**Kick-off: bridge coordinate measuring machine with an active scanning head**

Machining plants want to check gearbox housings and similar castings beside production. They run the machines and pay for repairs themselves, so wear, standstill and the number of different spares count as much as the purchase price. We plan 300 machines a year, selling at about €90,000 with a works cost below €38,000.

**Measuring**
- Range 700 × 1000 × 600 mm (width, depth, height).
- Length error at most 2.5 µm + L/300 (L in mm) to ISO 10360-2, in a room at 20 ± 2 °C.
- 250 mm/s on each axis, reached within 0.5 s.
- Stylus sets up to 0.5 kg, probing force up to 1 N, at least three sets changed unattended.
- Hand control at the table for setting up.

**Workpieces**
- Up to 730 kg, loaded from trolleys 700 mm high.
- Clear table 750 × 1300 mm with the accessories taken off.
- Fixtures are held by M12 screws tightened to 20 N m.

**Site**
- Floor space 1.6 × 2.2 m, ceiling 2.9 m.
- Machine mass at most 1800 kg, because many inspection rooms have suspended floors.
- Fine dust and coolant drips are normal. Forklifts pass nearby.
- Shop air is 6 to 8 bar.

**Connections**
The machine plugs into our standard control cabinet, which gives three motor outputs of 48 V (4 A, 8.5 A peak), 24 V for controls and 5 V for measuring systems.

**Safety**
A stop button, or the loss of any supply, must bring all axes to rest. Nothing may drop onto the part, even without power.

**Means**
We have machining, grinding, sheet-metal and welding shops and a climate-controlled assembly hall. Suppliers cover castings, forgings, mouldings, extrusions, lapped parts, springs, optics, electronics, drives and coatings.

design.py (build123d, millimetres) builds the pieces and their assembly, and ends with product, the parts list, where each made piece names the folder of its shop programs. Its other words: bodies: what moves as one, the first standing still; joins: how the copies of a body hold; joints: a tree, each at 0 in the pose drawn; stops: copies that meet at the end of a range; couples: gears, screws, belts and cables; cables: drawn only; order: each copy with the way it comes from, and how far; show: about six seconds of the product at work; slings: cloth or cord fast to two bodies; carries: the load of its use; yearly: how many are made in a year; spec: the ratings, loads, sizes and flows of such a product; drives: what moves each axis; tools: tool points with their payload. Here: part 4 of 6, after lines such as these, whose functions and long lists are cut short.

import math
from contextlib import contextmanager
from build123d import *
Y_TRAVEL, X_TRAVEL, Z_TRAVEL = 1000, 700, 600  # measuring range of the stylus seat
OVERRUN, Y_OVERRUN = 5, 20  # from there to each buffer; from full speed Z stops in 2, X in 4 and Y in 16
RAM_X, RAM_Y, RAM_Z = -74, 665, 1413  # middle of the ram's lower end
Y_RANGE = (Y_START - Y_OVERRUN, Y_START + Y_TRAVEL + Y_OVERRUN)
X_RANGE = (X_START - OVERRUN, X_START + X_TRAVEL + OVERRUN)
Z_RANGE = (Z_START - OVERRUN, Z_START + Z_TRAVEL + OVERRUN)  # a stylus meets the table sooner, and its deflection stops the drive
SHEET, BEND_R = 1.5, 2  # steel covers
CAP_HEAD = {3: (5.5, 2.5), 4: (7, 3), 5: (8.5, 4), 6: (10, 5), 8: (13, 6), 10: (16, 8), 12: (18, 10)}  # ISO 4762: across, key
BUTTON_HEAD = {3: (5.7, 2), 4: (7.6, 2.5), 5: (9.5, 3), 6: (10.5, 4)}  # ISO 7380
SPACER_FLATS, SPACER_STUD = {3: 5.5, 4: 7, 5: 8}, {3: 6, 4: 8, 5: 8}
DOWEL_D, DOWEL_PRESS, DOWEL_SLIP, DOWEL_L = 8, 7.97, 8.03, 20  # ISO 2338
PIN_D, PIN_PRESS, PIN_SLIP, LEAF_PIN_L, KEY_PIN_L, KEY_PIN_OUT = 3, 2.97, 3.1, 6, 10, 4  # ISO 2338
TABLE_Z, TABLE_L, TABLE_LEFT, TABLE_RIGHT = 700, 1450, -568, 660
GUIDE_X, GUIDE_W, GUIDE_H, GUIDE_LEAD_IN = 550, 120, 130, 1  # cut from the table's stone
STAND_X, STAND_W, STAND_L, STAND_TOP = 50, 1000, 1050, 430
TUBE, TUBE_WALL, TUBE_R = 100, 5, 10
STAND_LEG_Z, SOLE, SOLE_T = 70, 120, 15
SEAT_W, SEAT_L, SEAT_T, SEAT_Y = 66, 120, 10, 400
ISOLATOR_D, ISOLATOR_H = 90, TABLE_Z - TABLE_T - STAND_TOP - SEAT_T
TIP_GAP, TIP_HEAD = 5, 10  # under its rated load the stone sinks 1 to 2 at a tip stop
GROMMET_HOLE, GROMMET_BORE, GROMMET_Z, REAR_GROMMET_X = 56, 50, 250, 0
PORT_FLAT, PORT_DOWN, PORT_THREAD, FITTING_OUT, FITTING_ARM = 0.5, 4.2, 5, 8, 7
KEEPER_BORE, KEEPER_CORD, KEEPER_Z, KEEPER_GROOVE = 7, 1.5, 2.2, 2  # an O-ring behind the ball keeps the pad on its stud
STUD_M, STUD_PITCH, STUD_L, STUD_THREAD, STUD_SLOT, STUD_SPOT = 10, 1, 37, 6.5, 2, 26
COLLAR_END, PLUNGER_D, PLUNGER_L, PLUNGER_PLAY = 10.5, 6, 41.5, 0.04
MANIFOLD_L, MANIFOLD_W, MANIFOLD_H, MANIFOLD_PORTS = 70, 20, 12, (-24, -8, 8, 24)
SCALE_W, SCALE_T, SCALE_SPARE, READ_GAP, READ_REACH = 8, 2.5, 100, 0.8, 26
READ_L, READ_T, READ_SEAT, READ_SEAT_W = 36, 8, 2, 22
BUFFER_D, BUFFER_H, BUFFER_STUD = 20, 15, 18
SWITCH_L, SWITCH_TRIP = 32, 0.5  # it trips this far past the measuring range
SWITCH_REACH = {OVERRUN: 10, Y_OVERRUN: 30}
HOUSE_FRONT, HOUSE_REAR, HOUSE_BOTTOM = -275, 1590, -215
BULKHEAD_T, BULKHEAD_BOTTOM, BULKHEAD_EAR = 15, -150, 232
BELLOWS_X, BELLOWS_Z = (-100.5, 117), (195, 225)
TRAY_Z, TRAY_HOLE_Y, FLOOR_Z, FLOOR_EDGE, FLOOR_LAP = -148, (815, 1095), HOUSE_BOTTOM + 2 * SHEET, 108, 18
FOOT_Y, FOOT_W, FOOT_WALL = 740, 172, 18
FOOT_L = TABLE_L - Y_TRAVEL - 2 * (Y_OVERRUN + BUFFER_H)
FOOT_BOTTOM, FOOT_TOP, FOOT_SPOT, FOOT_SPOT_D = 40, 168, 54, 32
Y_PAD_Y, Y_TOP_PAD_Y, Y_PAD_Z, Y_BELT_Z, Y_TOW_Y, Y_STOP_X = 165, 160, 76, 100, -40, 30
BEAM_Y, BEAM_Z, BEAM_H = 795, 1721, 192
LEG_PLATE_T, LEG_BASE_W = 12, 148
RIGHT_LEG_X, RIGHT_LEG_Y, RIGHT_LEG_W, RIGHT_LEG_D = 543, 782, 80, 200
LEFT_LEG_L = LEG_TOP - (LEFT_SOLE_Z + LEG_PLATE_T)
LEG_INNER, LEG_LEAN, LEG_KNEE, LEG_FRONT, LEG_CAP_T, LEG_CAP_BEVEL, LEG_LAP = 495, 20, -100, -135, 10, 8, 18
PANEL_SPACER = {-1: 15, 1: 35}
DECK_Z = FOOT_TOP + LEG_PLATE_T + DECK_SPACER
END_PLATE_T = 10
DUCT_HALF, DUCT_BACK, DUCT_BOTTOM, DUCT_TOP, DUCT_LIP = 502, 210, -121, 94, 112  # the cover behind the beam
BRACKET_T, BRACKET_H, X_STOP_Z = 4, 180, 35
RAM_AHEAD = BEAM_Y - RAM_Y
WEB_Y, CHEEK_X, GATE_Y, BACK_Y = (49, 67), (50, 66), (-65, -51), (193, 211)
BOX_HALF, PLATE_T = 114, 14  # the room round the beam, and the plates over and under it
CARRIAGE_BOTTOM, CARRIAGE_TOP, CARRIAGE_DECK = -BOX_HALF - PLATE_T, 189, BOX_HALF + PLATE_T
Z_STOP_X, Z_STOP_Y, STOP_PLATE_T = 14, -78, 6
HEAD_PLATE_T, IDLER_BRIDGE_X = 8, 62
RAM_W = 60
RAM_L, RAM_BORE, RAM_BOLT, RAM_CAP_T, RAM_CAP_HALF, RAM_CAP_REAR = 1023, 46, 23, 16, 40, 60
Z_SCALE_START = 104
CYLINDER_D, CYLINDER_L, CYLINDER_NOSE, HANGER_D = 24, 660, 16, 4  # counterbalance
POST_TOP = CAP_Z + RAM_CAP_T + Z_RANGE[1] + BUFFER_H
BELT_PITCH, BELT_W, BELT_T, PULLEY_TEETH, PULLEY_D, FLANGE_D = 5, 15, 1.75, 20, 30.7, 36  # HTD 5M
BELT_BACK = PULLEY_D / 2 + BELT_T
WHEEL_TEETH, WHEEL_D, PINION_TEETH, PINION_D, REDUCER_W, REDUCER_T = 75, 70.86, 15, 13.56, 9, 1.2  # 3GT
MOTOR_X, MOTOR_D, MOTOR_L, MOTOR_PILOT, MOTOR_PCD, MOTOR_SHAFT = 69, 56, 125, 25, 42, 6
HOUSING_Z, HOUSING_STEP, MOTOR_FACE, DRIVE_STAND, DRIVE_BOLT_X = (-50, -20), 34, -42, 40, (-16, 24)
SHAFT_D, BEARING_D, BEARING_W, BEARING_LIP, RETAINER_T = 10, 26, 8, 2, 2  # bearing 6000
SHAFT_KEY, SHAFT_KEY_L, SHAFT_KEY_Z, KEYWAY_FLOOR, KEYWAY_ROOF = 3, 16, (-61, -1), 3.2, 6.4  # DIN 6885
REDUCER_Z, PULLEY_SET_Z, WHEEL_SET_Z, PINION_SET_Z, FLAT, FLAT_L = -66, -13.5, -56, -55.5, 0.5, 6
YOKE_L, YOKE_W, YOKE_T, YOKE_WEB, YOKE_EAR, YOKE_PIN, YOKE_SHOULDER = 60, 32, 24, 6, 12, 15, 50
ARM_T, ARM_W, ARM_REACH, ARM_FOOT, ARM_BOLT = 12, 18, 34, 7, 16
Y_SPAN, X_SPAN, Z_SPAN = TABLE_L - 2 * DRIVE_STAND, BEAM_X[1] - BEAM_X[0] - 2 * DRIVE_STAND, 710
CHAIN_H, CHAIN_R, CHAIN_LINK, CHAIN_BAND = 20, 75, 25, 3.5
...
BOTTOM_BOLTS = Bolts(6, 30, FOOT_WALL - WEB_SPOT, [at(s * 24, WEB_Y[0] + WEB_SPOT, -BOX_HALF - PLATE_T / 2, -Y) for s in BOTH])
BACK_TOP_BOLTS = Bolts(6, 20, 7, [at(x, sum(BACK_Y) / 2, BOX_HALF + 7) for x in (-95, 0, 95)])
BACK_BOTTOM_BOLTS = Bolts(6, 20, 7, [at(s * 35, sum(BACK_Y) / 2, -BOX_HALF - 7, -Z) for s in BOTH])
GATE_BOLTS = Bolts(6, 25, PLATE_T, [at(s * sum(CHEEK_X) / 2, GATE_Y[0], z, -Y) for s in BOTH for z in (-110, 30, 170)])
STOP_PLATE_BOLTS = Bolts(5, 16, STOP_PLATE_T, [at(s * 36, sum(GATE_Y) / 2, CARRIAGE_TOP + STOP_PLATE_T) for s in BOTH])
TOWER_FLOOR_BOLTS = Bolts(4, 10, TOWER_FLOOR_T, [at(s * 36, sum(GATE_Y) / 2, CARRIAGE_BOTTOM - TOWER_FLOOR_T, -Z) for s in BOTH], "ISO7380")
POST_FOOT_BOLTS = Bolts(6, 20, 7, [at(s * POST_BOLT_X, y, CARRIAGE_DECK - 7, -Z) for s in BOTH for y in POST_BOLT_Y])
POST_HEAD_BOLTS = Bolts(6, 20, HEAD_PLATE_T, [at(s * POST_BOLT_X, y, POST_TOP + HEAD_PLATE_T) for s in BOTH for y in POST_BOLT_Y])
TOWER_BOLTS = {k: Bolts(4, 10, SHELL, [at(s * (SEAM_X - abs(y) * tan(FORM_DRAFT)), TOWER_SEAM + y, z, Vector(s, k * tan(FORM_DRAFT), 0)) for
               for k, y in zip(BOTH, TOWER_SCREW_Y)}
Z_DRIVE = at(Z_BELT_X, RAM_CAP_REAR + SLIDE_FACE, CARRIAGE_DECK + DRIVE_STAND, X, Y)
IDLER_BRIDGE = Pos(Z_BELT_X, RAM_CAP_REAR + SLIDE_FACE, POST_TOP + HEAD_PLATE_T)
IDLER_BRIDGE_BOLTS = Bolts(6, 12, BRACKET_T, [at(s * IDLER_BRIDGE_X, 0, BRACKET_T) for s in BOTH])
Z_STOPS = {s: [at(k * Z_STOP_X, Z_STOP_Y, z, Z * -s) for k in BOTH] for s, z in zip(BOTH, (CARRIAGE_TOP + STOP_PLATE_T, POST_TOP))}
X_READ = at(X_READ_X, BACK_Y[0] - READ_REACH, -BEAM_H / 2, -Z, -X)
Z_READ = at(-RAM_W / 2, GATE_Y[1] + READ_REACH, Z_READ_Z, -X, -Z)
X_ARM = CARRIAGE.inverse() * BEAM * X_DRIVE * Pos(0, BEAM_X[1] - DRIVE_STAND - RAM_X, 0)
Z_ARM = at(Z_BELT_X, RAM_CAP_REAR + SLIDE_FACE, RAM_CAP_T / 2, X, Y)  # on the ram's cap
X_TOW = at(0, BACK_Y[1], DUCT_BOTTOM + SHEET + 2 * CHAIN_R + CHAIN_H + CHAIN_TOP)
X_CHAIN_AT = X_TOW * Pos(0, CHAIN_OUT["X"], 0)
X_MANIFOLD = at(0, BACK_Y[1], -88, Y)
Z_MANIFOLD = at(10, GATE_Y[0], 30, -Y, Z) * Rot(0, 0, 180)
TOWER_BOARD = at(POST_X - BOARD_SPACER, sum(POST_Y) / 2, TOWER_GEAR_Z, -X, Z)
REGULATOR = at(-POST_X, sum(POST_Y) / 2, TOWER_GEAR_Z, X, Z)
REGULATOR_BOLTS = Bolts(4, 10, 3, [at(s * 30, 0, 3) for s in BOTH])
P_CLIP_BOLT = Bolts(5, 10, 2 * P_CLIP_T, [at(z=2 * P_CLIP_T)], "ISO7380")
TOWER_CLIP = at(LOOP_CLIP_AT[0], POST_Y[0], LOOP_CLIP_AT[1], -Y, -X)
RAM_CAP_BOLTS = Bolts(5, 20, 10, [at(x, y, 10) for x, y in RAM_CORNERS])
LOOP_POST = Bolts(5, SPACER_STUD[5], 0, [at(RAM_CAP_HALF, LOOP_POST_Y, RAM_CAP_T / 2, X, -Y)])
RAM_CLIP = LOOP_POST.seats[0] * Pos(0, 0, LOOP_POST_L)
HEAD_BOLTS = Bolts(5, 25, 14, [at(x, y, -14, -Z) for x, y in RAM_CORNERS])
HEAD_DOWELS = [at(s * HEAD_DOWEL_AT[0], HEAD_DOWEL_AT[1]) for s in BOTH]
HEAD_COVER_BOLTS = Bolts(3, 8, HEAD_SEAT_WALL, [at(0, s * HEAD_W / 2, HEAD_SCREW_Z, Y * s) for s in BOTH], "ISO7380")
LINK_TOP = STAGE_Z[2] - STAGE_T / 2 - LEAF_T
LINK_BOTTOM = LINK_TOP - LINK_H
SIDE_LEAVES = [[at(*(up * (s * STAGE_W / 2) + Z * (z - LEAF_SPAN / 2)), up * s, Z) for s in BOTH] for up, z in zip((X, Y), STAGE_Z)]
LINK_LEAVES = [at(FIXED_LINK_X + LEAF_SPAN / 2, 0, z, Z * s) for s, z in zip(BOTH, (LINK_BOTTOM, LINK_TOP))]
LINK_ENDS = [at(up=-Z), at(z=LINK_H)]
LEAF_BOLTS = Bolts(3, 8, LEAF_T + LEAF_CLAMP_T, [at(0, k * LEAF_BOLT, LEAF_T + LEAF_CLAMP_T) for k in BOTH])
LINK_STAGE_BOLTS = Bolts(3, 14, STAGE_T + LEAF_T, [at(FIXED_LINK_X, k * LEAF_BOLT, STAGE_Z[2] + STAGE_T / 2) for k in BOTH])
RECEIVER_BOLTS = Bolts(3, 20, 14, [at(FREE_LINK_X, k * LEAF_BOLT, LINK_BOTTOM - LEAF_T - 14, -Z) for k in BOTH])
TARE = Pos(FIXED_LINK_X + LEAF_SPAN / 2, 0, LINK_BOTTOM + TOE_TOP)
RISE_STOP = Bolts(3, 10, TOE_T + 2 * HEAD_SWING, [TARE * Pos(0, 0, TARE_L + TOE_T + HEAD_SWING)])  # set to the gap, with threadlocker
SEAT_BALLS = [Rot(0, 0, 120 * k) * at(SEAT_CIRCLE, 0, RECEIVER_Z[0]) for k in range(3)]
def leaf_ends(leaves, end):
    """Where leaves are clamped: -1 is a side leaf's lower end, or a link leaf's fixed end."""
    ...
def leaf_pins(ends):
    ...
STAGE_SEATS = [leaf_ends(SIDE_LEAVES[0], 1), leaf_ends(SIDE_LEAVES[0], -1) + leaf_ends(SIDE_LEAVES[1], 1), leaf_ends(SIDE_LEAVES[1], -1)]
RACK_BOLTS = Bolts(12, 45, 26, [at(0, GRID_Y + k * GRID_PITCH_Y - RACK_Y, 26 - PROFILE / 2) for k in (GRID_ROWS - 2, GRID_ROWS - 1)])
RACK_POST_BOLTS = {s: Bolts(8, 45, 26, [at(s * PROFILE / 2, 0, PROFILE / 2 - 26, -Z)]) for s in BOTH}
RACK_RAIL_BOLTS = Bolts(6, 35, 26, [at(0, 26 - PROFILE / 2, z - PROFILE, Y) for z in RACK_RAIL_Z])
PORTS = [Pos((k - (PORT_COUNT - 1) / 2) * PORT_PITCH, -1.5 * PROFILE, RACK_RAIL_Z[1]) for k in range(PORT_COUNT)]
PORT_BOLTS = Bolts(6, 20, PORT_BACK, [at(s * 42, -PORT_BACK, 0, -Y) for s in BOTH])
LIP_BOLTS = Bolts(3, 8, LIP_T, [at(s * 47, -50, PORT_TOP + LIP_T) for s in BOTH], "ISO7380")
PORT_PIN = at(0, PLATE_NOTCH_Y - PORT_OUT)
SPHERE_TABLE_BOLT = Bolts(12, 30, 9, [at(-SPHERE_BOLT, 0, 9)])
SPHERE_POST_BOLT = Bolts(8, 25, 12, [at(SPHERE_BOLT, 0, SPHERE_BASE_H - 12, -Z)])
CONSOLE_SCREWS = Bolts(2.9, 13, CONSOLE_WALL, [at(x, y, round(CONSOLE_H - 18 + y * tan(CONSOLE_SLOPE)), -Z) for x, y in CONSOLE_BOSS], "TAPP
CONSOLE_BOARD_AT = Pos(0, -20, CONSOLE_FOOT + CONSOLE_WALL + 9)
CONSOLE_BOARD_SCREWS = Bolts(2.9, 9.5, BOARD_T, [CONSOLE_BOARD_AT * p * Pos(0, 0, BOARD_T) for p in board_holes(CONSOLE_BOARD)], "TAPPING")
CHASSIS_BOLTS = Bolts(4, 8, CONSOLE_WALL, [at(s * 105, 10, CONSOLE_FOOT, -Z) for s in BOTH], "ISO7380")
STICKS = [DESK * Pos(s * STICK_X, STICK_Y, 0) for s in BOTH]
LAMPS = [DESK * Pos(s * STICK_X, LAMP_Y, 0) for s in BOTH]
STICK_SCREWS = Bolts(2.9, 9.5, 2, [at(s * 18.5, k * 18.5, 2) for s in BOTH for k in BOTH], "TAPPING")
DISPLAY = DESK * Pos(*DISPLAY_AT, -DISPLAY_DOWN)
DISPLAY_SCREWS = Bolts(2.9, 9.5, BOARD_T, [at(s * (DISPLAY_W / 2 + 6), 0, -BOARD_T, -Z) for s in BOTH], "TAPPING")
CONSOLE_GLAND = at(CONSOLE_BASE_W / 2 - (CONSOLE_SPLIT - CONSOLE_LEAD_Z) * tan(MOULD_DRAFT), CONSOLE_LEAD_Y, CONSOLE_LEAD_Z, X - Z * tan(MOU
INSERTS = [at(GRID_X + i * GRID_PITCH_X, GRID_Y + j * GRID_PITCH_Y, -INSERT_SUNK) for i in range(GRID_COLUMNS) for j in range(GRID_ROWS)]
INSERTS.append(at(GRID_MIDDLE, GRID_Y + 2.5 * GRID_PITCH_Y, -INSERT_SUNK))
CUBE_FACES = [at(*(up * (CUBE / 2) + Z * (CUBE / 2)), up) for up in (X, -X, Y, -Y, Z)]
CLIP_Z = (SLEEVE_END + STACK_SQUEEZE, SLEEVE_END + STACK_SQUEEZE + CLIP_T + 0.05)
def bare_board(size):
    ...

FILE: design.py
def make_console_board():
    return bare_board(CONSOLE_BOARD)


# ================================================================ Standard parts
def shank(m, length):
    tip = min(0.12 * m, 0.6)
    return [(0, -length), (m / 2 - tip, -length), (m / 2, tip - length), (m / 2, 0)]


def cap_screw(m, length):
    across, key = CAP_HEAD[m]
    with BuildPart() as p:
        turned([*shank(m, length), (across / 2, 0), (across / 2, 0.9 * m), (0.45 * across, m), (0, m)])
        prism(hexagon(key), "z", (0.45 * m, m), CUT)
    return p.part


def button_screw(m, length):
    across, key = BUTTON_HEAD[m]
    with BuildPart() as p:
        turned([*shank(m, length), (across / 2, 0), (across / 2, 0.08 * m), (0.45 * across, 0.22 * m), (0.2 * across, 0.55 * m), (0, 0.55 * m)])
        prism(hexagon(key), "z", (0.22 * m, m), CUT)
    return p.part


def tapping_screw(d, length):
    with BuildPart() as p:
        turned([(0, -length), (0.1 * d, -length), (d / 2, 0.8 * d - length), (d / 2, 0), (0.95 * d, 0), (0.95 * d, 0.48 * d), (0.62 * d, 0.83 * d), (0, 0.83 * d)])
        block(span(d), span(d / 4), (0.38 * d, d), CUT)
        block(span(d / 4), span(d), (0.38 * d, d), CUT)
    return p.part


def make_set_screw():
    with BuildPart() as p:
        turned([*shank(4, 5), (0, 0)])
        prism(hexagon(2), "z", (-2, 0), CUT)
    return p.part


def make_tip_stop():
    with BuildPart() as p:
        turned([*shank(16, 60), (0, 0)])
        prism(hexagon(24), "z", (0, TIP_HEAD))
    return p.part


def nut(m, flats, height):
    with BuildPart() as p:
        prism(hexagon(flats), "z", (0, height))
        turned([(m / 2, 0), (flats / 2, 0), (flats * 0.6, flats * 0.07), (flats * 0.6, height - flats * 0.07), (flats / 2, height), (m / 2, height)], Mode.INTERSECT)
    return p.part


def make_lock_nut():
    with BuildPart() as p:
        add(nut(6, 10, 5.2))
        turned([(3, 5.2), (4.7, 5.2), (4, 7), (3, 7)])
    return p.part


def make_shoulder_screw():
    with BuildPart() as p:
        turned([*shank(YOKE_BOLT.m, YOKE_BOLT.length), (5, 0), (5, 4.5), (0, 4.5)])
        rod(6, -YOKE_BOLT.grip, 0)
        prism(hexagon(3), "z", (2, 4.5), CUT)
    return p.part


def make_parallel_key():
    with BuildPart() as p:
        with BuildSketch():
            SlotOverall(SHAFT_KEY_L, SHAFT_KEY)
        extrude(amount=SHAFT_KEY)
    return p.part


def dowel_pin(d, length):
    with BuildPart() as p:
        rod(d, 0, length)
        chamfer(p.edges().filter_by(GeomType.CIRCLE), d / 10)
    return p.part


def spacer(m, length):
    """Hexagon spacer with a stud below and a thread above."""
    with BuildPart() as p:
        prism(hexagon(SPACER_FLATS[m]), "z", (0, length))
        rod(m, -SPACER_STUD[m], 0)
        bore(m, length - 2 * m, length)
    return p.part


# ================================================================ Assembly: every copy, in the order in which it is fitted
PLACES, BODIES, JOINS, ORDER, PIECES = {}, {"frame": []}, [], [], {}
JOINTS, COUPLES, STOPS, DRIVES, FOLDING = [], [], [], [], []
BENCHES, SWITCHES = [ORDER], {}
SCREW_NAMES = {"ISO4762": "Cap screw M", "ISO7380": "Button screw M", "TAPPING": "Tapping screw "}


def name_copy(piece, body, place):
    PLACES.setdefault(piece, []).append(place)
    name = f"{piece}-{len(PLACES[piece])}"
    BODIES.setdefault(body, []).append(name)
    return name


def step(names, comes, travel):
    """comes is a direction, a list of moves from the place outwards, or how a belt is laid in place."""
    how = {"in_place": comes} if isinstance(comes, str) else {"path": [listed(c) for c in comes]} if isinstance(comes, list) else {"from": listed(comes), "travel": travel}
    BENCHES[-1].append({"put": names, **how})


def fit(piece, body, place, comes=None, travel=60, **joins):
    """Fits one copy, from its own z unless another way is given, and lists its joins."""
    name = name_copy(piece, body, place)
    step([name], way(place) if comes is None else comes, travel)
    for how, others in joins.items():
        JOINS.extend([name, other, how] for other in ([others] if isinstance(others, str) else others))
    return name


def fit_all(piece, body, places, travel=30):
    """Fits copies from their own z, in one step for each direction."""
    steps = {}
    for place in places:
        steps.setdefault(tuple(listed(way(place))), []).append(name_copy(piece, body, place))
    for comes, names in steps.items():
        step(names, comes, travel)


def fit_unit(parts, place, comes=None, travel=60):
    """Fits the fixed and the moving part of a bought unit together."""
    names = [name_copy(piece, body, place) for piece, body in parts.items()]
    step(names, way(place) if comes is None else comes, travel)
    return names


def screw(bolts, body, *frames, reach=2):
    size = f"{bolts.m}x{bolts.length}"
    piece = SCREW_NAMES[bolts.kind] + size
    PIECES[piece] = {"bought": f"TAPPING {size}" if bolts.kind == "TAPPING" else f"{bolts.kind} M{size}"}
    fit_all(piece, body, bolts.moved(*frames).seats, bolts.length + reach)


@contextmanager
def bench(name, comes, travel):
    """What is fitted within is built aside, and then goes in as one."""
    BENCHES.append([])
    yield
    steps = BENCHES.pop()
    steps[0] = {"put": steps[0]["put"]}
    BENCHES[-1].append({"group": name, "steps": steps})
    step(["@" + name], comes, travel)


def facing(pad, other):
    """Which arm of a pad's fitting points round the guide towards another pad."""
    return 1 if way(pad.port, X).dot(other.place.position - pad.place.position) > 0 else -1


RING_ENDS = {ring[-1]: facing(ring[-1], ring[-2]) for ring in Y_RINGS + X_RINGS + Z_RINGS} | {LEFT_PADS[0]: -1}


def fit_preload(pad, body, frame):
    """The sleeve is screwed in until a feeler gauge passes under the clip."""
    place = frame * pad.stud
    with bench(f"preload unit {len(PLACES.get('Preload sleeve', [])) + 1}", way(place), PLUNGER_L + 5):
        fit("Preload plunger", body, place)
        fit(f"Disc springs {pad.preload}", body, place * Pos(0, 0, COLLAR_END))
        fit("Preload sleeve", body, place)
        fit("Plunger clip", body, place * Pos(0, 0, CLIP_Z[0]), -way(place, X), 12, snap=f"Preload plunger-{len(PLACES['Preload plunger'])}")


def fit_pads(pads, body, frame, face):
    """Datum studs are set to a height gauge and locked here, on the bench; the counter pads then set the films."""
    for pad in pads:
        place = frame * pad.place
        if pad.preload:
            fit_preload(pad, body, frame)
        else:
            fit("Ball stud", body, frame * pad.stud, travel=STUD_L + 5)
        fit("Sleeve nut" if pad.preload else "Stud nut", body, frame * nut_seat(pad, face), travel=25)
        with bench(f"air pad {len(PLACES.get('Pad keeper', [])) + 1}, lapped to 1 um and set for flow after bonding", -way(place), 12):
            pad.name = fit(f"Pad {pad.d}", body, place)
            fit(f"Carbon face {pad.d}", body, place, -way(place), 10, glue=pad.name)  # epoxy, which also seals its rim
            fit("Pad keeper", body, frame * pad.stud * Pos(0, 0, KEEPER_Z), travel=6)
            fit("Pad elbow" if pad in RING_ENDS else "Pad tee", body, frame * pad.port * Rot(0, 0, 90 - 90 * RING_ENDS.get(pad, 1)), travel=10)


def fit_read_head(body, place, grip):
    fit("Read head", body, place, -way(place, Y), 30)
    screw(read_bolts(grip), body, place)


def fit_manifold(body, place):
    manifold = fit("Manifold", body, place, travel=30)
    screw(MANIFOLD_BOLTS, body, place)
    return manifold


def fit_board(piece, size, body, place):
    fit_all("Spacer M3x8", body, board_studs(size, place).seats, 10)
    fit(piece, body, place, travel=20)
    screw(Bolts(3, 6, BOARD_T, [p * Pos(0, 0, BOARD_T) for p in board_holes(size)]), body, place)


def fit_stop(joint, end, meets, body, frame, stops, thickness):
    buffer, switch = (frame * s for s in stops)
    STOPS.append({"joint": joint, "at": end, "between": [meets, fit("Buffer", body, buffer, travel=BUFFER_STUD + 2)]})
    if thickness < BULKHEAD_T:
        fit("Nut M6", body, buffer * at(z=-thickness, up=-Z), travel=BUFFER_STUD)
    piece, overrun = ("Y limit switch", Y_OVERRUN) if joint == "Y" else ("Limit switch", OVERRUN)
    SWITCHES[joint, end] = switch * Pos(0, 0, BUFFER_H + overrun - SWITCH_TRIP - SWITCH_REACH[overrun])
    fit(piece, body, SWITCHES[joint, end], -way(switch), 30)
    fit("Switch nut", body, switch * at(z=-thickness, up=-Z), travel=26)


def hinge(name, on, place):
    JOINTS.append({"name": name, "type": "hinge", "on": on, "moves": name, "at": listed(place.position), "axis": listed(way(place))})


def fit_drive(axis, body, place, grip):
    """Motor, 5 to 1 belt reducer and belt pulley in their housing."""
    shaft, rotor, up = f"{axis} shaft", f"{axis} rotor", way(place)
    hinge(shaft, body, place)
    hinge(rotor, body, place * MOTOR)
    rings = {"Bearing outer ring": body, "Bearing inner ring": shaft}
    with bench(f"{axis} drive", way(place, X), 200):
        fit("Drive housing", body, place)
        with bench(f"{axis} shaft with its bearings", up, 80):  # each is pressed on by its inner ring
            spindle = fit("Drive shaft", shaft, place)
            upper = fit_unit(rings, place * Pos(0, 0, HOUSING_Z[1] - BEARING_W), -up)
            for piece, carrier in (("Shaft spacer", shaft), ("Bearing spacer", body)):
                fit(piece, carrier, place * Pos(0, 0, HOUSING_Z[0] + BEARING_LIP + BEARING_W), -up)
            lower = fit_unit(rings, place * Pos(0, 0, HOUSING_Z[0] + BEARING_LIP), -up)
            JOINS.extend([spindle, bearing[1], "press"] for bearing in (lower, upper))
        fit("Bearing retainer", body, place)
        screw(RETAINER_BOLTS, body, place)
        fit_all("Parallel key", shaft, [place * at(0, -KEYWAY_FLOOR, z, -Y, Z) for z in SHAFT_KEY_Z], 6)
        wheel = fit("Reducer wheel", shaft, place, -up)
        pulley = fit("Belt pulley", shaft, place)
        fit_all("Set screw", shaft, [place * at(0, SHAFT_D / 2 - FLAT + 5, z, Y) for z in (WHEEL_SET_Z, PULLEY_SET_Z)], 6)  # all with threadlocker
        motor = fit_unit({"Servo motor": body, "Servo rotor": rotor}, place * MOTOR)
        fit_all("Washer M4", body, [place * MOTOR * p for p in MOTOR_WASHERS])
        screw(MOTOR_BOLTS, body, place * MOTOR)  # tightened once the belt is on and drawn to 60 N a run
        pinion = fit("Motor pinion", rotor, place * Pos(MOTOR_X, 0, 0), -up)
        fit("Set screw", rotor, place * at(MOTOR_X, MOTOR_SHAFT / 2 - FLAT + 5, PINION_SET_Z, Y), travel=6)
        COUPLES.append({"follows": rotor, "drive": shaft, "ratio": WHEEL_TEETH / PINION_TEETH, "between": [pinion, wheel], "belt": fit("Reducer belt", body, place * Pos(0, 0, REDUCER_Z), "wound")})
        if axis == "Z":
            fit_unit({"Brake": body, "Brake disc": rotor}, place * MOTOR * Pos(0, 0, MOTOR_L))
            screw(BRAKE_BOLTS, body, place * MOTOR * Pos(0, 0, MOTOR_L))
    screw(drive_bolts(grip), body, place)
    # 0.48 N m (1.0 at the amplifier's peak) x 5 x 0.93 on a pitch radius of 15.9 mm
    DRIVES.append({"joint": axis, "by": motor, "rated": 140, "peak": 290, "speed": 250, "brake": axis == "Z"})
    return pulley


def fit_belt(axis, body, slide, place, centres, grip, arm, pulley):
    """Idler, belt, and the sprung coupling to the slide's arm."""
    far, idler = place * Pos(0, centres, 0), f"{axis} idler"
    hinge(idler, body, far)
    with bench(f"{axis} idler", way(far, X), 160):
        fit("Idler fork", body, far)
        wheel = fit_unit({"Idler sleeve": body, "Idler pulley": idler}, far, -way(far, Y), 40)[1]
        screw(IDLER_PIN, body, far)
    for seat in tension_bolts(grip).seats:
        fit("Nut M5", body, far * seat * at(z=-grip, up=-Z), way(far, X), 160)
    screw(tension_bolts(grip), body, far)
    fit("Belt yoke", slide, arm, way(arm, X), 30)
    for s in BOTH:  # drawn as squeezed, by 2 mm; with the bridge they are tuned to 5 Hz, which the servo damps
        fit("Coupling spring", slide, arm * at(-BELT_BACK - YOKE_PIN, s * ARM_T / 2, 0, Y * s), way(arm) * (-1 if axis == "Y" else 1), 30)
    fit_all("Shoulder screw", slide, YOKE_BOLT.moved(arm).seats, YOKE_BOLT.length + 2)
    loop = fit(f"{axis} belt", body, place * Rot(0, 0, 90), "wound")
    clamp = fit("Belt clamp", slide, arm, way(arm, X), 10)
    screw(CLAMP_BOLTS, slide, arm)
    sense = 1 if axis == "Z" else -1  # the belt runs away from the drive
    COUPLES.append({"follows": f"{axis} shaft", "drive": axis, "ratio": -sense * 360 / (PULLEY_TEETH * BELT_PITCH), "between": [pulley, clamp], "belt": loop})
    COUPLES.append({"follows": idler, "drive": f"{axis} shaft", "between": [wheel, pulley], "belt": loop})


def fit_arm(body, place):
    fit("Drive arm", body, place, way(place, X), 20)
    screw(ARM_BOLTS, body, place)


def fit_chain(axis, fixed, slide, frame, tow, place):
    fit_unit({f"{axis} cable chain": fixed, f"{axis} chain end": slide}, frame * place, way(frame * tow, Y), 100)
    screw(chain_top_bolts(axis), slide, frame * place)


def build_stand():
    level = STAND_TOP - TUBE / 2
    corners = [STAND * Pos(s * CORNER_X, k * CORNER_Y, STAND_LEG_Z) * Rot(0, 0, 90 * n) for n, (s, k) in enumerate(((1, 1), (-1, 1), (-1, -1), (1, -1)))]
    with bench("stand", Z, 50):
        rails = {-1: fit("Stand rail", "frame", STAND * Pos(-CORNER_X, 0, level))}
        bars = [fit("Stand crossbar", "frame", STAND * Pos(0, k * CORNER_Y, level), X, weld=rails[-1]) for k in (-1, 0, 1)]  # MIG
        rails[1] = fit("Stand rail", "frame", STAND * Pos(CORNER_X, 0, level), X, weld=bars)
        for corner in corners:
            leg = fit("Stand leg", "frame", corner, -Z, weld=rails[1 if corner.position.X > STAND_X else -1])
            fit("Stand sole", "frame", corner, -Z, weld=leg)
        seats = [(s, STAND * Pos(s * CORNER_X, k * SEAT_Y, STAND_TOP)) for s, k in ((1, -1), (1, 1), (-1, 0), (-1, -1), (-1, 1))]
        for s, seat in seats:
            fit("Stand seat", "frame", seat, weld=rails[s])
        for k, corner in enumerate(corners):
            with bench(f"levelling foot {k + 1}", -Z, 50):
                fit("Levelling foot", "frame", corner * Pos(0, 0, -STAND_LEG_Z))
                fit("Nut M20", "frame", corner * at(z=-SOLE_T, up=-Z), Z)
    isolators = [fit("Isolator", "frame", seat * Pos(0, 0, SEAT_T)) for _, seat in seats[:3]]
    for k, (_, seat) in enumerate(seats[3:]):
        with bench(f"tip stop {k + 1}", Z, 40):
            fit("Tip stop", "frame", seat * Pos(0, 0, SEAT_T + ISOLATOR_H - TIP_GAP - TIP_HEAD))
            fit("Nut M16", "frame", seat * Pos(0, 0, SEAT_T), -Z)
    with bench("table", Z, 100):
        table = fit("Table", "frame", TABLE, rests=isolators)
        fit_all("Table insert", "frame", [TABLE * p for p in INSERTS], 40)
        JOINS.extend([f"Table insert-{k + 1}", table, "glue"] for k in range(len(INSERTS)))
        fit("Y scale", "frame", Pos(0, sum(Y_RANGE) / 2, 0) * FOOT * Y_READ, glue=table)


def build_legs():
    with bench("foot", -Y, FOOT_Y + FOOT_L):
        foot = fit("Foot", "bridge", FOOT)
        fit_read_head("bridge", FOOT * Y_READ, FOOT_WALL - READ_SEAT)
        fit_pads(Y_TOP_PADS, "bridge", FOOT, FOOT_TOP)
        fit_pads(Y_SIDE_PADS, "bridge", FOOT, FOOT_SPOT)  # the foot's walls are their spring: on the guide the outer studs go 0.1 past touch, for 450 N
        fit_arm("bridge", FOOT * Y_ARM)
        fit("Y tow bracket", "bridge", FOOT * Y_TOW, X)
        screw(TOW_BOLTS, "bridge", FOOT * Y_TOW)
        for dowel in LEG_BASE_DOWELS:
            fit("Dowel", "bridge", FOOT * LEG_BASE * dowel * Pos(0, 0, -DOWEL_L / 2), press=foot)
    with bench("right leg", Z, 40):
        leg = fit("Right leg", "bridge", LEG[1])
        fit("Right leg base", "bridge", FOOT * LEG_BASE, -Z, weld=leg)  # MIG
        head = fit("Right leg head", "bridge", LEG[1], weld=leg)
        fit("Dowel", "bridge", BEAM * BEAM_DOWELS[1] * Pos(0, 0, -DOWEL_L / 2 + 1), Z, press=head)
    screw(LEG_BASE_BOLTS, "bridge", FOOT * LEG_BASE)
    fit_all("Spacer M5x45", "bridge", [FOOT * LEG_BASE * p for p in DECK_POSTS])
    for s, piece in zip(BOTH, ("Inner deck", "Outer deck")):
        fit(piece, "bridge", FOOT, X * s, 130)
    screw(DECK_BOLTS, "bridge", FOOT)
    fit_manifold("bridge", LEG[1] * Y_MANIFOLD)
    fit_board("Junction board", JUNCTION_BOARD, "bridge", LEG[1] * BRIDGE_BOARD)

def build_carriage():
    casting = fit("Carriage", "carriage", CARRIAGE)
    fit_pads(WEB_PADS, "carriage", CARRIAGE, WEB_Y[1])
    fit_pads(X_FRONT_PADS, "carriage", CARRIAGE, WEB_Y[0] + WEB_SPOT)
    for dowel in TOP_DOWELS:
        fit("Dowel", "carriage", CARRIAGE * dowel * Pos(0, 0, -DOWEL_L / 2), press=casting)
    with bench("carriage top", Y, 40):
        fit("Carriage top", "carriage", CARRIAGE)
        fit("Right tower post", "carriage", CARRIAGE)
        fit("Left tower post", "carriage", CARRIAGE)
        screw(POST_FOOT_BOLTS, "carriage", CARRIAGE)
        fit_pads(X_TOP_PADS, "carriage", CARRIAGE, CARRIAGE_DECK)
        with bench("carriage back", -Z, 40):
            fit("Carriage back", "carriage", CARRIAGE)
            fit_pads(X_REAR_PADS, "carriage", CARRIAGE, BACK_Y[1])
            fit_read_head("carriage", CARRIAGE * X_READ, BACK_Y[1] - BACK_Y[0])
            fit_arm("carriage", CARRIAGE * X_ARM)
            fit("X tow bracket", "carriage", CARRIAGE * X_TOW, Y)
            screw(TOW_BOLTS, "carriage", CARRIAGE * X_TOW)
            fit_manifold("carriage", CARRIAGE * X_MANIFOLD)
        screw(BACK_TOP_BOLTS, "carriage", CARRIAGE)
        pulley = fit_drive("Z", "carriage", CARRIAGE * Z_DRIVE, PLATE_T - 6)
    screw(TOP_BOLTS, "carriage", CARRIAGE)
    with bench("carriage bottom", -Z, 40):
        fit("Carriage bottom", "carriage", CARRIAGE)
        fit_pads(X_BOTTOM_PADS, "carriage", CARRIAGE, -CARRIAGE_BOTTOM)
    screw(BOTTOM_BOLTS, "carriage", CARRIAGE)
    screw(BACK_BOTTOM_BOLTS, "carriage", CARRIAGE)
    fit_pads(CHEEK_PADS, "carriage", CARRIAGE, CHEEK_SPOT)
    with bench("ram gate", -Y, 40):
        fit("Ram gate", "carriage", CARRIAGE)
        fit_read_head("carriage", CARRIAGE * Z_READ, PLATE_T)
        manifold = fit_manifold("carriage", CARRIAGE * Z_MANIFOLD)
        fit("Blanking plug", "carriage", CARRIAGE * Z_MANIFOLD * MAIN_PORTS[1], travel=20, press=manifold)  # the air line ends here
        fit("Stop plate", "carriage", CARRIAGE)
        screw(STOP_PLATE_BOLTS, "carriage", CARRIAGE)
        fit_stop("Z", Z_RANGE[0], "Ram cap-1", "carriage", CARRIAGE, Z_STOPS[-1], STOP_PLATE_T)
        fit_pads(GATE_PADS, "carriage", CARRIAGE, -GATE_Y[0])
    screw(GATE_BOLTS, "carriage", CARRIAGE)
    fit_board("Junction board", JUNCTION_BOARD, "carriage", CARRIAGE * TOWER_BOARD)
    fit("Balance regulator", "carriage", CARRIAGE * REGULATOR)
    screw(REGULATOR_BOLTS, "carriage", CARRIAGE * REGULATOR)
    return pulley


def build_ram(pulley):
    cap = RAM * Pos(0, 0, RAM_L)
    with bench("ram", Z, RAM_L + 200):
        ram = fit("Ram", "ram", RAM)
        fit("Z scale", "ram", RAM * at(-RAM_W / 2, Z_READ.position.Y, Z_SCALE_START + (Z_TRAVEL + SCALE_SPARE) / 2, -X, Z), glue=ram)
        with bench("counterbalance", Z, CYLINDER_L + 20):
            fit("Ram cap", "ram", cap)
            step([name_copy("Balance cylinder", "ram", cap), name_copy("Balance rod", "carriage", CARRIAGE * Pos(0, 0, POST_TOP))], -Z, 200)
            fit("Cylinder nut", "ram", cap * Pos(0, 0, RAM_CAP_T), travel=200)
            fit_arm("ram", cap * Z_ARM)
        screw(RAM_CAP_BOLTS, "ram", cap)
    fit("Tower head", "carriage", CARRIAGE)
    screw(POST_HEAD_BOLTS, "carriage", CARRIAGE)
    hanger = CARRIAGE * Pos(0, 0, POST_TOP + HEAD_PLATE_T)
    fit("Coupling spring", "carriage", hanger)
    fit("Lock nut M6", "carriage", hanger * Pos(0, 0, YOKE_EAR))
    fit_stop("Z", Z_RANGE[1], "Ram cap-1", "carriage", CARRIAGE, Z_STOPS[1], HEAD_PLATE_T)
    fit("Idler bridge", "carriage", CARRIAGE * IDLER_BRIDGE)
    screw(IDLER_BRIDGE_BOLTS, "carriage", CARRIAGE * IDLER_BRIDGE)
    fit_belt("Z", "carriage", "ram", CARRIAGE * Z_DRIVE, Z_SPAN, BRACKET_T, cap * Z_ARM, pulley)
    fit("Tower floor", "carriage", CARRIAGE, -Z, 200)
    screw(TOWER_FLOOR_BOLTS, "carriage", CARRIAGE)


def clip_probe_lead():
    """Once the head is plugged in, its lead is drawn back and held at both ends of its loop."""
    cap = RAM * Pos(0, 0, RAM_L)
    fit_all("Spacer M5x45", "ram", LOOP_POST.moved(cap).seats)
    for body, place in (("ram", cap * RAM_CLIP), ("carriage", CARRIAGE * TOWER_CLIP)):
        fit("Cable clip", body, place, travel=20)
        screw(P_CLIP_BOLT, body, place)


def build_x_drive():
    for s, bracket, end in zip(BOTH, X_BRACKETS, X_RANGE):
        fit("Stop bracket", "bridge", BEAM * bracket, Y)
        screw(BRACKET_BOLTS, "bridge", BEAM * bracket)
        fit_stop("X", end, "Carriage back-1", "bridge", BEAM * bracket, X_STOPS, BRACKET_T)
        fit("Drive plate" if s > 0 else "Idler plate", "bridge", BEAM * BEAM_ENDS[s], X * s)
        screw(END_PLATE_BOLTS[s], "bridge", BEAM * BEAM_ENDS[s])
    pulley = fit_drive("X", "bridge", BEAM * X_DRIVE, END_PLATE_T)
    fit_belt("X", "bridge", "carriage", BEAM * X_DRIVE, X_SPAN, END_PLATE_T, CARRIAGE * X_ARM, pulley)
    fit_chain("X", "bridge", "carriage", CARRIAGE, X_TOW, X_CHAIN_AT)
    fit("Beam cover", "bridge", BEAM, Y, 150)
    screw(DUCT_BOLTS.moved(*X_BRACKETS), "bridge", BEAM)
    screw(chain_floor_bolts("X"), "bridge", CARRIAGE * X_CHAIN_AT)


def build_bridge():
    with bench("bridge", Z, 300):
        beam = fit("Beam", "bridge", BEAM)
        fit("X scale", "bridge", Pos(-RAM_X, 0, 0) * CARRIAGE * X_READ, glue=beam)
        with bench("carriage", -X, 700):
            pulley = build_carriage()
        build_ram(pulley)
        build_head()
        clip_probe_lead()
        with bench("left leg", -Z, 40):
            leg = fit("Left leg", "bridge", LEG[-1])
            fit("Left leg sole", "bridge", LEFT_SOLE, -Z, weld=leg)  # MIG
            head = fit("Left leg head", "bridge", LEG[-1], weld=leg)
            fit("Dowel", "bridge", BEAM * BEAM_DOWELS[-1] * Pos(0, 0, -DOWEL_L / 2 + 1), Z, press=head)
            fit_pads(LEFT_PADS, "bridge", LEFT_SOLE, LEG_PLATE_T)
        screw(BEAM_BOLTS[-1], "bridge", BEAM)
        build_x_drive()
        fit("Left leg cover", "bridge", BEAM, [X * (LEG_LEAN + 2), Z * -(LEFT_LEG_L + BEAM_H + 60)])
    screw(BEAM_BOLTS[1], "bridge", BEAM)
    fit("Right leg cover", "bridge", BEAM, [Z * 3, X * -170, Z * -DECK_Z, Y * -1100])


def fit_tray(piece, bolts, grommets):
    tray = fit(piece, "frame", GUIDE, -Z, 200)
    screw(bolts, "frame", GUIDE)
    for place in grommets:
        fit("Grommet", "frame", GUIDE * place, snap=tray)


def build_y_drive():
    fit_chain("Y", "frame", "bridge", FOOT, Y_TOW, Y_CHAIN_AT)
    fit_tray("Chain tray", TRAY_BOLTS, TRAY_GROMMETS)
    screw(chain_floor_bolts("Y"), "frame", FOOT * Y_CHAIN_AT)
    for s, bulkhead, end in zip(BOTH, BULKHEADS, Y_RANGE):
        fit("Bulkhead", "frame", GUIDE * bulkhead, Y * s)
        screw(BULKHEAD_BOLTS[s], "frame", GUIDE * bulkhead)
        fit_stop("Y", end, "Foot-1", "frame", GUIDE, Y_STOPS[s], BULKHEAD_T)
    pulley = fit_drive("Y", "frame", GUIDE * Y_DRIVE, BULKHEAD_T)
    fit_belt("Y", "frame", "bridge", GUIDE * Y_DRIVE, Y_SPAN, BULKHEAD_T, FOOT * Y_ARM, pulley)


def pin_leaf_seats(piece, ends):
    for pin in leaf_pins(ends):
        fit("Leaf pin", "ram", RAM * pin * Pos(0, 0, LEAF_CLAMP_T - LEAF_PIN_L), travel=8, press=piece)


def fit_leaf(leaf):
    place = RAM * leaf
    with bench(f"stiffened leaf {len(PLACES.get('Leaf spring', [])) + 1}", way(place), 20):
        fit("Leaf stiffener", "ram", place, glue=fit("Leaf spring", "ram", place))  # epoxy film


def clamp_leaf(leaf, *ends):
    for end in ends:
        place = RAM * leaf_ends([leaf], end)[0]
        fit("Leaf clamp", "ram", place, travel=20)
        screw(LEAF_BOLTS, "ram", place)


def fit_stage(piece, k):
    """With its pins, the magnet of the coil above it, and the coil and sensor of the stage below."""
    stage, (under, top) = fit(piece, "ram", RAM), span(STAGE_T, STAGE_Z[k])
    pin_leaf_seats(stage, STAGE_SEATS[k])
    if k:
        fit("Flat magnet", "ram", RAM * Pos(FLAT_COIL_X, 0, top), glue=stage)
    coil, x = ("Flat coil", FLAT_COIL_X) if k < 2 else ("Force coil", COIL_X)
    fit(coil, "ram", RAM * Pos(x, 0, under), -Z, glue=stage)
    return stage


def build_head():
    """It is built and calibrated on the bench, plugged in, and screwed to the ram from below, through its receiver and stages."""
    with bench("scanning head", -Z, 60):
        flange = fit_stage("Head flange", 0)
        for k, (piece, (first, second)) in enumerate(zip(("X stage", "Y stage"), SIDE_LEAVES)):
            fit_leaf(first)
            clamp_leaf(first, 1)
            with bench(piece, way(second), 80):
                fit_stage(piece, k + 1)
                if k:
                    build_upright_stage()
            clamp_leaf(first, -1)
            fit_leaf(second)
            clamp_leaf(second, *BOTH)
        fit("Stop pin", "ram", RAM * Pos(*STOP_PIN_AT, STAGE_Z[2]), travel=STOP_PIN_L + 10, press=flange)
        for dowel in HEAD_DOWELS:
            fit("Key pin", "ram", RAM * dowel * Pos(0, 0, KEY_PIN_OUT - KEY_PIN_L), press=flange)
        fit("Head plug", "ram", RAM)
        fit("Head housing", "ram", RAM, -Z, HEAD_L + 20)
        screw(HEAD_COVER_BOLTS, "ram", RAM)
        fit("Probe socket", "ram", RAM)  # its lead draws out of the ram's end
    screw(HEAD_BOLTS, "ram", RAM, reach=HEAD_L)
    with bench("stylus cluster", -Z, 30):
        seat = fit_stylus_plate("ram", RAM * Pos(0, 0, SEAT_Z), magnet="Holding magnet-1")
        fit("Stylus extension", "ram", seat)
        cube = seat * Pos(0, 0, EXTENSION_L)
        fit("Stylus cube", "ram", cube)
        for piece, face in zip(("Knuckle extension", "Side extension"), CUBE_FACES):
            fit(piece, "ram", cube * face)
            fit("Fine stylus", "ram", cube * face * Pos(0, 0, SIDE_ARM_L))


def build_upright_stage():
    fixed, free = Pos(FIXED_LINK_X, 0, LINK_BOTTOM), at(FREE_LINK_X, 0, LINK_TOP, -Z, -X)
    with bench("Z links", -Z, 40):
        pin_leaf_seats(fit("Z link", "ram", RAM * fixed), [fixed * end for end in LINK_ENDS])
        fit("Spacer M3x10", "ram", RAM * TARE)  # the free link's lower stop
        fit("Nut M3", "ram", RAM * TARE * at(z=-TOE_T, up=-Z))
        fit("Tare spring", "ram", RAM * TARE)
        pin_leaf_seats(fit("Z link", "ram", RAM * free, Z), [free * end for end in LINK_ENDS])
        screw(RISE_STOP, "ram", RAM)
        for leaf, end in zip(LINK_LEAVES, BOTH):  # the Y stage and the receiver clamp their other ends
            fit_leaf(leaf)
            clamp_leaf(leaf, end)
    screw(LINK_STAGE_BOLTS, "ram", RAM)
    with bench("receiver", -Z, 50):
        receiver = fit("Receiver", "ram", RAM)
        fit("Key pin", "ram", RAM * Pos(0, PLATE_KEY_Y, RECEIVER_Z[0] - KEY_PIN_OUT), -Z, press=receiver)
        for ball in SEAT_BALLS:
            fit("Seat ball", "ram", RAM * ball, -Z, glue=receiver)
        fit("Holding magnet", "ram", RAM * Pos(0, 0, SEAT_Z + MAGNET_GAP), -Z, glue=receiver)  # set with a shim on a seated plate
        fit("Coil magnet", "ram", RAM * Pos(COIL_X, 0, RECEIVER_Z[1]), glue=receiver)
    screw(RECEIVER_BOLTS, "ram", RAM)


def fit_stylus_plate(body, place, **joins):
    fit("Stylus plate", body, place, **joins)
    return place * at(z=-STYLUS_PLATE_T - STYLUS_BOSS, up=-Z)


def fit_front_end():
    front = GUIDE * HOUSE_ENDS[-1]
    with bench("front end", -Y, 10 - HOUSE_FRONT):
        sheet = fit("Front end", "frame", front)
        fit_all("Spacer M5x45", "frame", [front * p for p in NOSE_POSTS])
        fit_all("Nut M5", "frame", [front * p * at(z=-SHEET, up=-Z) for p in NOSE_POSTS], 10)
    return sheet


def close_covers():
    for s, piece in zip(BOTH, ("Tower front", "Tower rear")):
        fit(piece, "carriage", CARRIAGE, Y * s, 220)
        screw(TOWER_BOLTS[s], "carriage", CARRIAGE)
    for s, hand in zip(BOTH, ("Left", "Right")):
        fit_all(f"Spacer M4x{PANEL_SPACER[s]}", "bridge", [BEAM * p for p in PANEL_POSTS[s]])
        fit(f"{hand} leg cap", "bridge", BEAM)
        screw(LEG_CAP_BOLTS[s], "bridge", BEAM)
        fit(f"{hand} leg panel", "bridge", BEAM, [Z * 5, X * 60 * s])
        screw(PANEL_BOLTS[s], "bridge", BEAM)
        screw(LAP_SCREWS[s], "bridge", BEAM)

    fit("Bellows rail", "frame", GUIDE, Y, 1900)
    screw(RAIL_BOLTS.moved(*BULKHEADS), "frame", GUIDE)
    fit("Bellows wall", "frame", GUIDE, Y, 1900)
    fit_tray("Housing floor", FLOOR_BOLTS, FLOOR_GROMMETS)
    fit("Outer cover", "frame", GUIDE, X, 160)
    fit("Inner cover", "frame", GUIDE, [X * -80, Z * 230, Y * -2000])
    for bolts in (WALL_BOLTS, OUTER_BOLTS, INNER_BOLTS):
        screw(bolts.moved(*BULKHEADS), "frame", GUIDE)
    for s, end in zip(BOTH, ("Front", "Rear")):
        place = GUIDE * Pos(sum(BELLOWS_X) / 2, BELLOWS_Y[s][0], BELLOWS_Z[0])
        pleats = fit(f"{end} bellows", "frame", place, [Y * 100 * s, Z * 150], glue=["Inner deck-1", "Outer deck-1"])  # glued-on hook-and-loop tape, which pulls apart
        FOLDING.append([pleats, "frame", "bridge"])
        sheet = fit_front_end() if s < 0 else fit("Rear end", "frame", GUIDE * HOUSE_ENDS[s], Y, HOUSE_REAR - TABLE_L + 10)
        JOINS.append([pleats, sheet, "glue"])
        screw(END_INNER_SCREWS[s], "frame", GUIDE * HOUSE_ENDS[s])
        screw(END_OUTER_SCREWS[s], "frame", GUIDE * HOUSE_ENDS[s])
    front = GUIDE * HOUSE_ENDS[-1]
    fit("Housing nose", "frame", front, -Y)
    screw(NOSE_BOLTS, "frame", front)


def close_stand():
    turned_round = STAND * Rot(0, 0, 180)
    for piece, place in (("Right skirt", STAND), ("Left skirt", turned_round)):
        fit(piece, "frame", place, way(place, X))
        screw(SIDE_SKIRT_BOLTS, "frame", place)
    for place in SIDE_GROMMETS:
        fit("Grommet", "frame", STAND * place, snap="Right skirt-1")
    fit("Front skirt", "frame", turned_round, -Y)
    with bench("rear skirt", Y, 120):
        skirt = fit("Rear skirt", "frame", STAND)
        fit("Grommet", "frame", STAND * REAR_GROMMET, snap=skirt)
        for name, place in SOCKETS.items():
            fit(f"{name} socket", "frame", STAND * place)
            fit(f"{name} socket nut", "frame", STAND * place * at(z=-SHEET, up=-Z))
        fit("Air unit", "frame", STAND * AIR_UNIT)
        screw(AIR_UNIT_BOLTS, "frame", STAND * AIR_UNIT)
        for piece, place in (*[("Contactor", c) for c in CONTACTORS], ("Safety relay", SAFETY_RELAY), ("Braking resistor", RESISTORS)):
            fit(piece, "frame", STAND * place)
            screw(GEAR_BOLTS, "frame", STAND * place)
        fit_board("Interlock board", INTERLOCK_BOARD, "frame", STAND * INTERLOCK)
        fit_all("Nut M3", "frame", [p * at(z=-SHEET, up=-Z) for p in board_studs(INTERLOCK_BOARD, STAND * INTERLOCK).seats])
    screw(END_SKIRT_BOLTS, "frame", STAND, turned_round)


def build_rack():
    feet = {s: RACK * Pos(s * RACK_FOOT_X, 0, PROFILE / 2) for s in BOTH}
    posts = {s: RACK * Pos(s * RACK_POST_X, 0, PROFILE) for s in BOTH}
    for s in BOTH:
        with bench(f"rack upright {(s + 3) // 2}", Z, 40):
            foot = fit("Rack foot", "frame", feet[s])
            post = fit("Rack post", "frame", posts[s])
            screw(RACK_POST_BOLTS[s], "frame", feet[s])
            fit("End cap 40", "frame", posts[s] * Pos(0, 0, RACK_POST_L), press=post)
            for k, y in zip(BOTH, RACK_FOOT_Y):
                fit("End cap 80", "frame", feet[s] * at(0, y, 0, Y * k), press=foot)
        screw(RACK_BOLTS, "frame", feet[s])
    for level, z in enumerate(RACK_RAIL_Z):
        place, lip = RACK * Pos(0, -PROFILE, z), PROFILE / 2 - SLOT_LIP
        with bench(f"rack rail {level + 1}", -Y, 40):
            rail = fit("Rack rail", "frame", place)
            nuts = [(s * RACK_POST_X, Y) for s in BOTH] + [(seat.position.X, -Y) for seat in PORT_BOLTS.moved(*PORTS).seats] * level
            for x, up in sorted(nuts, key=lambda n: abs(n[0])):
                fit("Slot nut", "frame", place * at(x, up.Y * lip, 0, up), X * math.copysign(1, x), RACK_RAIL_L / 2)
            for s in BOTH:
                fit("End cap 40", "frame", place * at(s * RACK_RAIL_L / 2, 0, 0, X * s), press=rail)
    screw(RACK_RAIL_BOLTS, "frame", *posts.values())
    parked = (["Short stylus"], ["Stylus extension", "Fine stylus"], [], ["Short stylus"])  # the third socket's cluster is on the head
    for k, (port, styli) in enumerate(zip(PORTS, parked)):
        with bench(f"stylus socket {k + 1}", -Y, 60):
            socket = fit("Stylus socket", "frame", RACK * port)
            fit("Key pin", "frame", RACK * port * PORT_PIN * Pos(0, 0, PORT_SEAT - KEY_PIN_L), press=socket)
            fit("Socket lip", "frame", RACK * port)
            screw(LIP_BOLTS, "frame", RACK * port)
        screw(PORT_BOLTS, "frame", RACK * port)
        if styli:
            with bench(f"parked stylus {k + 1}", [Z * (PORT_DROP + 0.2), Y * -PLATE_D], 0):
                seat = fit_stylus_plate("frame", RACK * port * Pos(0, -PORT_OUT, PORT_SEAT), rests=socket)
                for n, piece in enumerate(styli):
                    fit(piece, "frame", seat * Pos(0, 0, n * EXTENSION_L))
    with bench("reference sphere", Z, 40):
        fit("Sphere base", "frame", SPHERE_BASE)
        fit("Sphere post", "frame", SPHERE_POST)
        screw(SPHERE_POST_BOLT, "frame", SPHERE_BASE)
    fit("Cap screw M12x30", "frame", SPHERE_BASE * SPHERE_TABLE_BOLT.seats[0], [Z * 60, Y * -900])
    with bench("sphere on its stem", [way(SPHERE) * 12, Y * -900], 0):
        stem = fit("Sphere stem", "frame", SPHERE_POST * SPHERE_STEM)
        fit("Reference sphere", "frame", SPHERE, glue=stem)

def build_console():
    desk, plate_top = CONSOLE * DESK, FOIL_T + KEY_PLATE_T
    with bench("console", Z, 40):
        base = fit("Console base", "frame", CONSOLE)
        for s in BOTH:
            for k in BOTH:
                fit("Console foot", "frame", CONSOLE * Pos(s * CONSOLE_FEET[0], k * CONSOLE_FEET[1], CONSOLE_FOOT), -Z, glue=base, rests="Table-1")
        fit("Console chassis", "frame", CONSOLE)
        screw(CHASSIS_BOLTS, "frame", CONSOLE)
        fit("Cord bush", "frame", CONSOLE * CONSOLE_GLAND, snap=base)
        fit("Console board", "frame", CONSOLE * CONSOLE_BOARD_AT)
        screw(CONSOLE_BOARD_SCREWS, "frame", CONSOLE)
        with bench("console top", Z, 60):
            top = fit("Console top", "frame", CONSOLE)
            fit("Key plate", "frame", desk, glue=fit("Keypad", "frame", desk, glue=top))
            fit("Display", "frame", CONSOLE * DISPLAY, -way(desk))
            screw(DISPLAY_SCREWS, "frame", CONSOLE * DISPLAY)
            for name, place in zip(("Z joystick", "XY joystick"), STICKS):
                pair = fit_unit({"Joystick": "frame", "Joystick handle": name}, CONSOLE * place)
                screw(STICK_SCREWS, "frame", CONSOLE * place)
                JOINTS.append({"name": name, "type": "ball", "on": "frame", "moves": name, "at": listed(point(CONSOLE * place, z=STICK_PIVOT)), "axis": listed(way(desk)), "range": [-15, 15], "holds_by": pair})
            fit_all("Stick lamp", "frame", [CONSOLE * p for p in LAMPS])
            fit_all("Lamp nut", "frame", [CONSOLE * p * at(z=-CONSOLE_WALL, up=-Z) for p in LAMPS])
            place = desk * at(*STOP_AT, plate_top)
            pair = fit_unit({"Stop switch": "frame", "Stop button": "stop button"}, place)
            fit("Stop nut", "frame", desk * at(*STOP_AT, -CONSOLE_WALL, -Z))
            JOINTS.append({"name": "stop button", "type": "slide", "on": "frame", "moves": "stop button", "at": listed(place.position), "axis": listed(way(desk)), "range": [-5, 0], "holds_by": pair})
            place = desk * at(*KNOB_AT, -CONSOLE_WALL)
            pair = fit_unit({"Speed potentiometer": "frame", "Potentiometer shaft": "speed knob"}, place, -way(desk))
            fit("Potentiometer nut", "frame", desk * at(*KNOB_AT, plate_top))
            fit("Speed knob", "speed knob", place, press=pair[1])
            JOINTS.append({"name": "speed knob", "type": "hinge", "on": "frame", "moves": "speed knob", "at": listed(place.position), "axis": listed(way(desk)), "range": [-150, 150], "holds_by": pair})
        screw(CONSOLE_SCREWS, "frame", CONSOLE)


SPHERE = SPHERE_POST * SPHERE_STEM * Pos(0, 0, SPHERE_REACH - KNUCKLE_D / 2)
for axis, on, moves, frame, direction, limits in (("Y", "frame", "bridge", FOOT * Pos(0, 0, Y_PAD_Z), Y, Y_RANGE), ("X", "bridge", "carriage", CARRIAGE * Pos(0, RAM_AHEAD, 0), X, X_RANGE), ("Z", "carriage", "ram", CARRIAGE, Z, Z_RANGE)):
    JOINTS.append({"name": axis, "type": "slide", "on": on, "moves": moves, "at": listed(frame.position), "axis": listed(direction), "range": list(limits)})
build_stand()
build_legs()
build_bridge()
build_y_drive()
close_covers()
close_stand()
build_rack()
build_console()


CABLES = []
POWER, SIGNAL, AIR = "black rubber", "#8a8d90 rubber", "#3a78c8 rubber"


def on(body, frame, *corners):
    return [(body, point(frame, *c)) for c in corners]


def lay(d, finish, *stretches):
    """A cable through these corners, each rounded to three and a half diameters where there is room."""
    corners = [c for stretch in stretches for c in stretch]
    runs = [b - a for (_, a), (_, b) in zip(corners, corners[1:])]
    through = [(*corners[0], runs[0])]
    for k, (body, corner) in enumerate(corners[1:-1]):
        before, after = runs[k], runs[k + 1]
        if corners[k + 2][0] != body:  # a rolling loop begins here: half a circle
            ahead, across = before.normalized() * (after.length / 2), after / 2
            for turn in (n * math.pi / 4 for n in range(4)):
                through.append((body, corner + ahead * math.sin(turn) + across * (1 - math.cos(turn)), ahead * math.cos(turn) + across * math.sin(turn)))
            continue
        if corners[k][0] != body:  # and ends here
            through.append((body, corner, after))
            continue
        room = min(before.length * (0.48 if k else 0.9), after.length * (0.48 if k < len(runs) - 2 else 0.9))
        back = min(3.5 * d * max(tan(before.get_angle(after) / 2), 0.3), room)
        through += [(body, corner - before.normalized() * back, before), (body, corner + after.normalized() * back, after)]
    through.append((*corners[-1], runs[-1]))
    CABLES.append({"d": d, "finish": finish, "through": [[body, listed(p), listed(run.normalized())] for body, p, run in through]})


def plug(body, board, xy, rise=26):
    """The last two corners of a lead that ends on a board."""
    return on(body, board, (*xy, BOARD_T + rise), (*xy, BOARD_T + 1))


def outlet(body, manifold, k):
    return on(body, manifold, *[(MANIFOLD_PORTS[k], -MANIFOLD_W / 2 - out, MANIFOLD_H / 2) for out in (4, 18)])


def main_port(body, manifold, end):
    return on(body, manifold * MAIN_PORTS[end], (0, 0, 0), (0, 0, 26))


def arm(body, frame, pad, side, out=13):
    """The last two corners of a hose that ends on a pad's fitting."""
    return on(body, frame * pad.port, (side * (FITTING_ARM + out), 0, FITTING_OUT), (side * FITTING_ARM, 0, FITTING_OUT))


def motor_plug(body, drive, k):
    x, z = MOTOR_X - MOTOR_D / 2 - 4.5, MOTOR_FACE + MOTOR_L - 16 + 4 * k
    return on(body, drive, (x, 42, z), (x, 11, z))


def switch_tail(body, joint, end):
    return on(body, SWITCHES[joint, end], (0, 0, -SWITCH_L), (0, 0, -SWITCH_L - 12))


def socket_tail(name):
    return on("frame", STAND * SOCKETS[name], (0, 0, -16), (0, 0, -90))


def contactor_lead(k, end, pole):
    return on("frame", STAND * CONTACTORS[k], (9 * pole, end * 29, 35), (9 * pole, end * 60, 35), (9 * pole, end * 60, 130))


def to_tray(hole, lane, z):
    """Out of the stand and up through a grommet of the chain tray."""
    x, y, low = FOOT_W / 2 + CHAIN_OUT["Y"] + lane, TRAY_HOLE_Y[hole], GROMMET_Z - TABLE_Z - lane
    return on("frame", GUIDE, (-140, y, low), (x, y, low), (x, y, z))


def to_bridge(lane, top=340):
    """Through the Y chain, up between the foot and the belt, clear of the drive at the end of travel, and on beside the right leg."""
    x, y, z = FOOT_W / 2 + CHAIN_OUT["Y"] + lane, RIGHT_LEG_Y - FOOT_Y + lane, TRAY_Z + CHAIN_H / 2
    bend, high, beside = Y_TOW_Y + CHAIN_END / 2 - CHAIN_RUNS["Y"][0], z + 2 * CHAIN_R, FOOT_W / 2 + 16
    return (to_tray(0, lane, z) + on("frame", FOOT, (x, bend, z))
            + on("bridge", FOOT, (x, bend, high), (x, y, high), (beside, y, high), (beside, y, FOOT_TOP), (RISER_X, y, DECK_Z - 5), (RISER_X, y, top)))


def to_carriage(lane, z):
    """Along the beam's cover, through the X chain and along the carriage's back."""
    y, low = BACK_Y[1] + CHAIN_OUT["X"] + lane, DUCT_BOTTOM + SHEET + CHAIN_H / 2
    x, bend, high, behind = 56 + lane, CHAIN_END / 2 - CHAIN_RUNS["X"][0], low + 2 * CHAIN_R, BACK_Y[1] + 14
    return (on("bridge", BEAM, (GUIDE_X + RISER_X, y - RAM_AHEAD, low - 80), (GUIDE_X + RISER_X, y - RAM_AHEAD, low)) + on("bridge", CARRIAGE, (bend, y, low))
            + on("carriage", CARRIAGE, (bend, y, high), (x, y, high), (x, behind, high), (x, behind, z)))
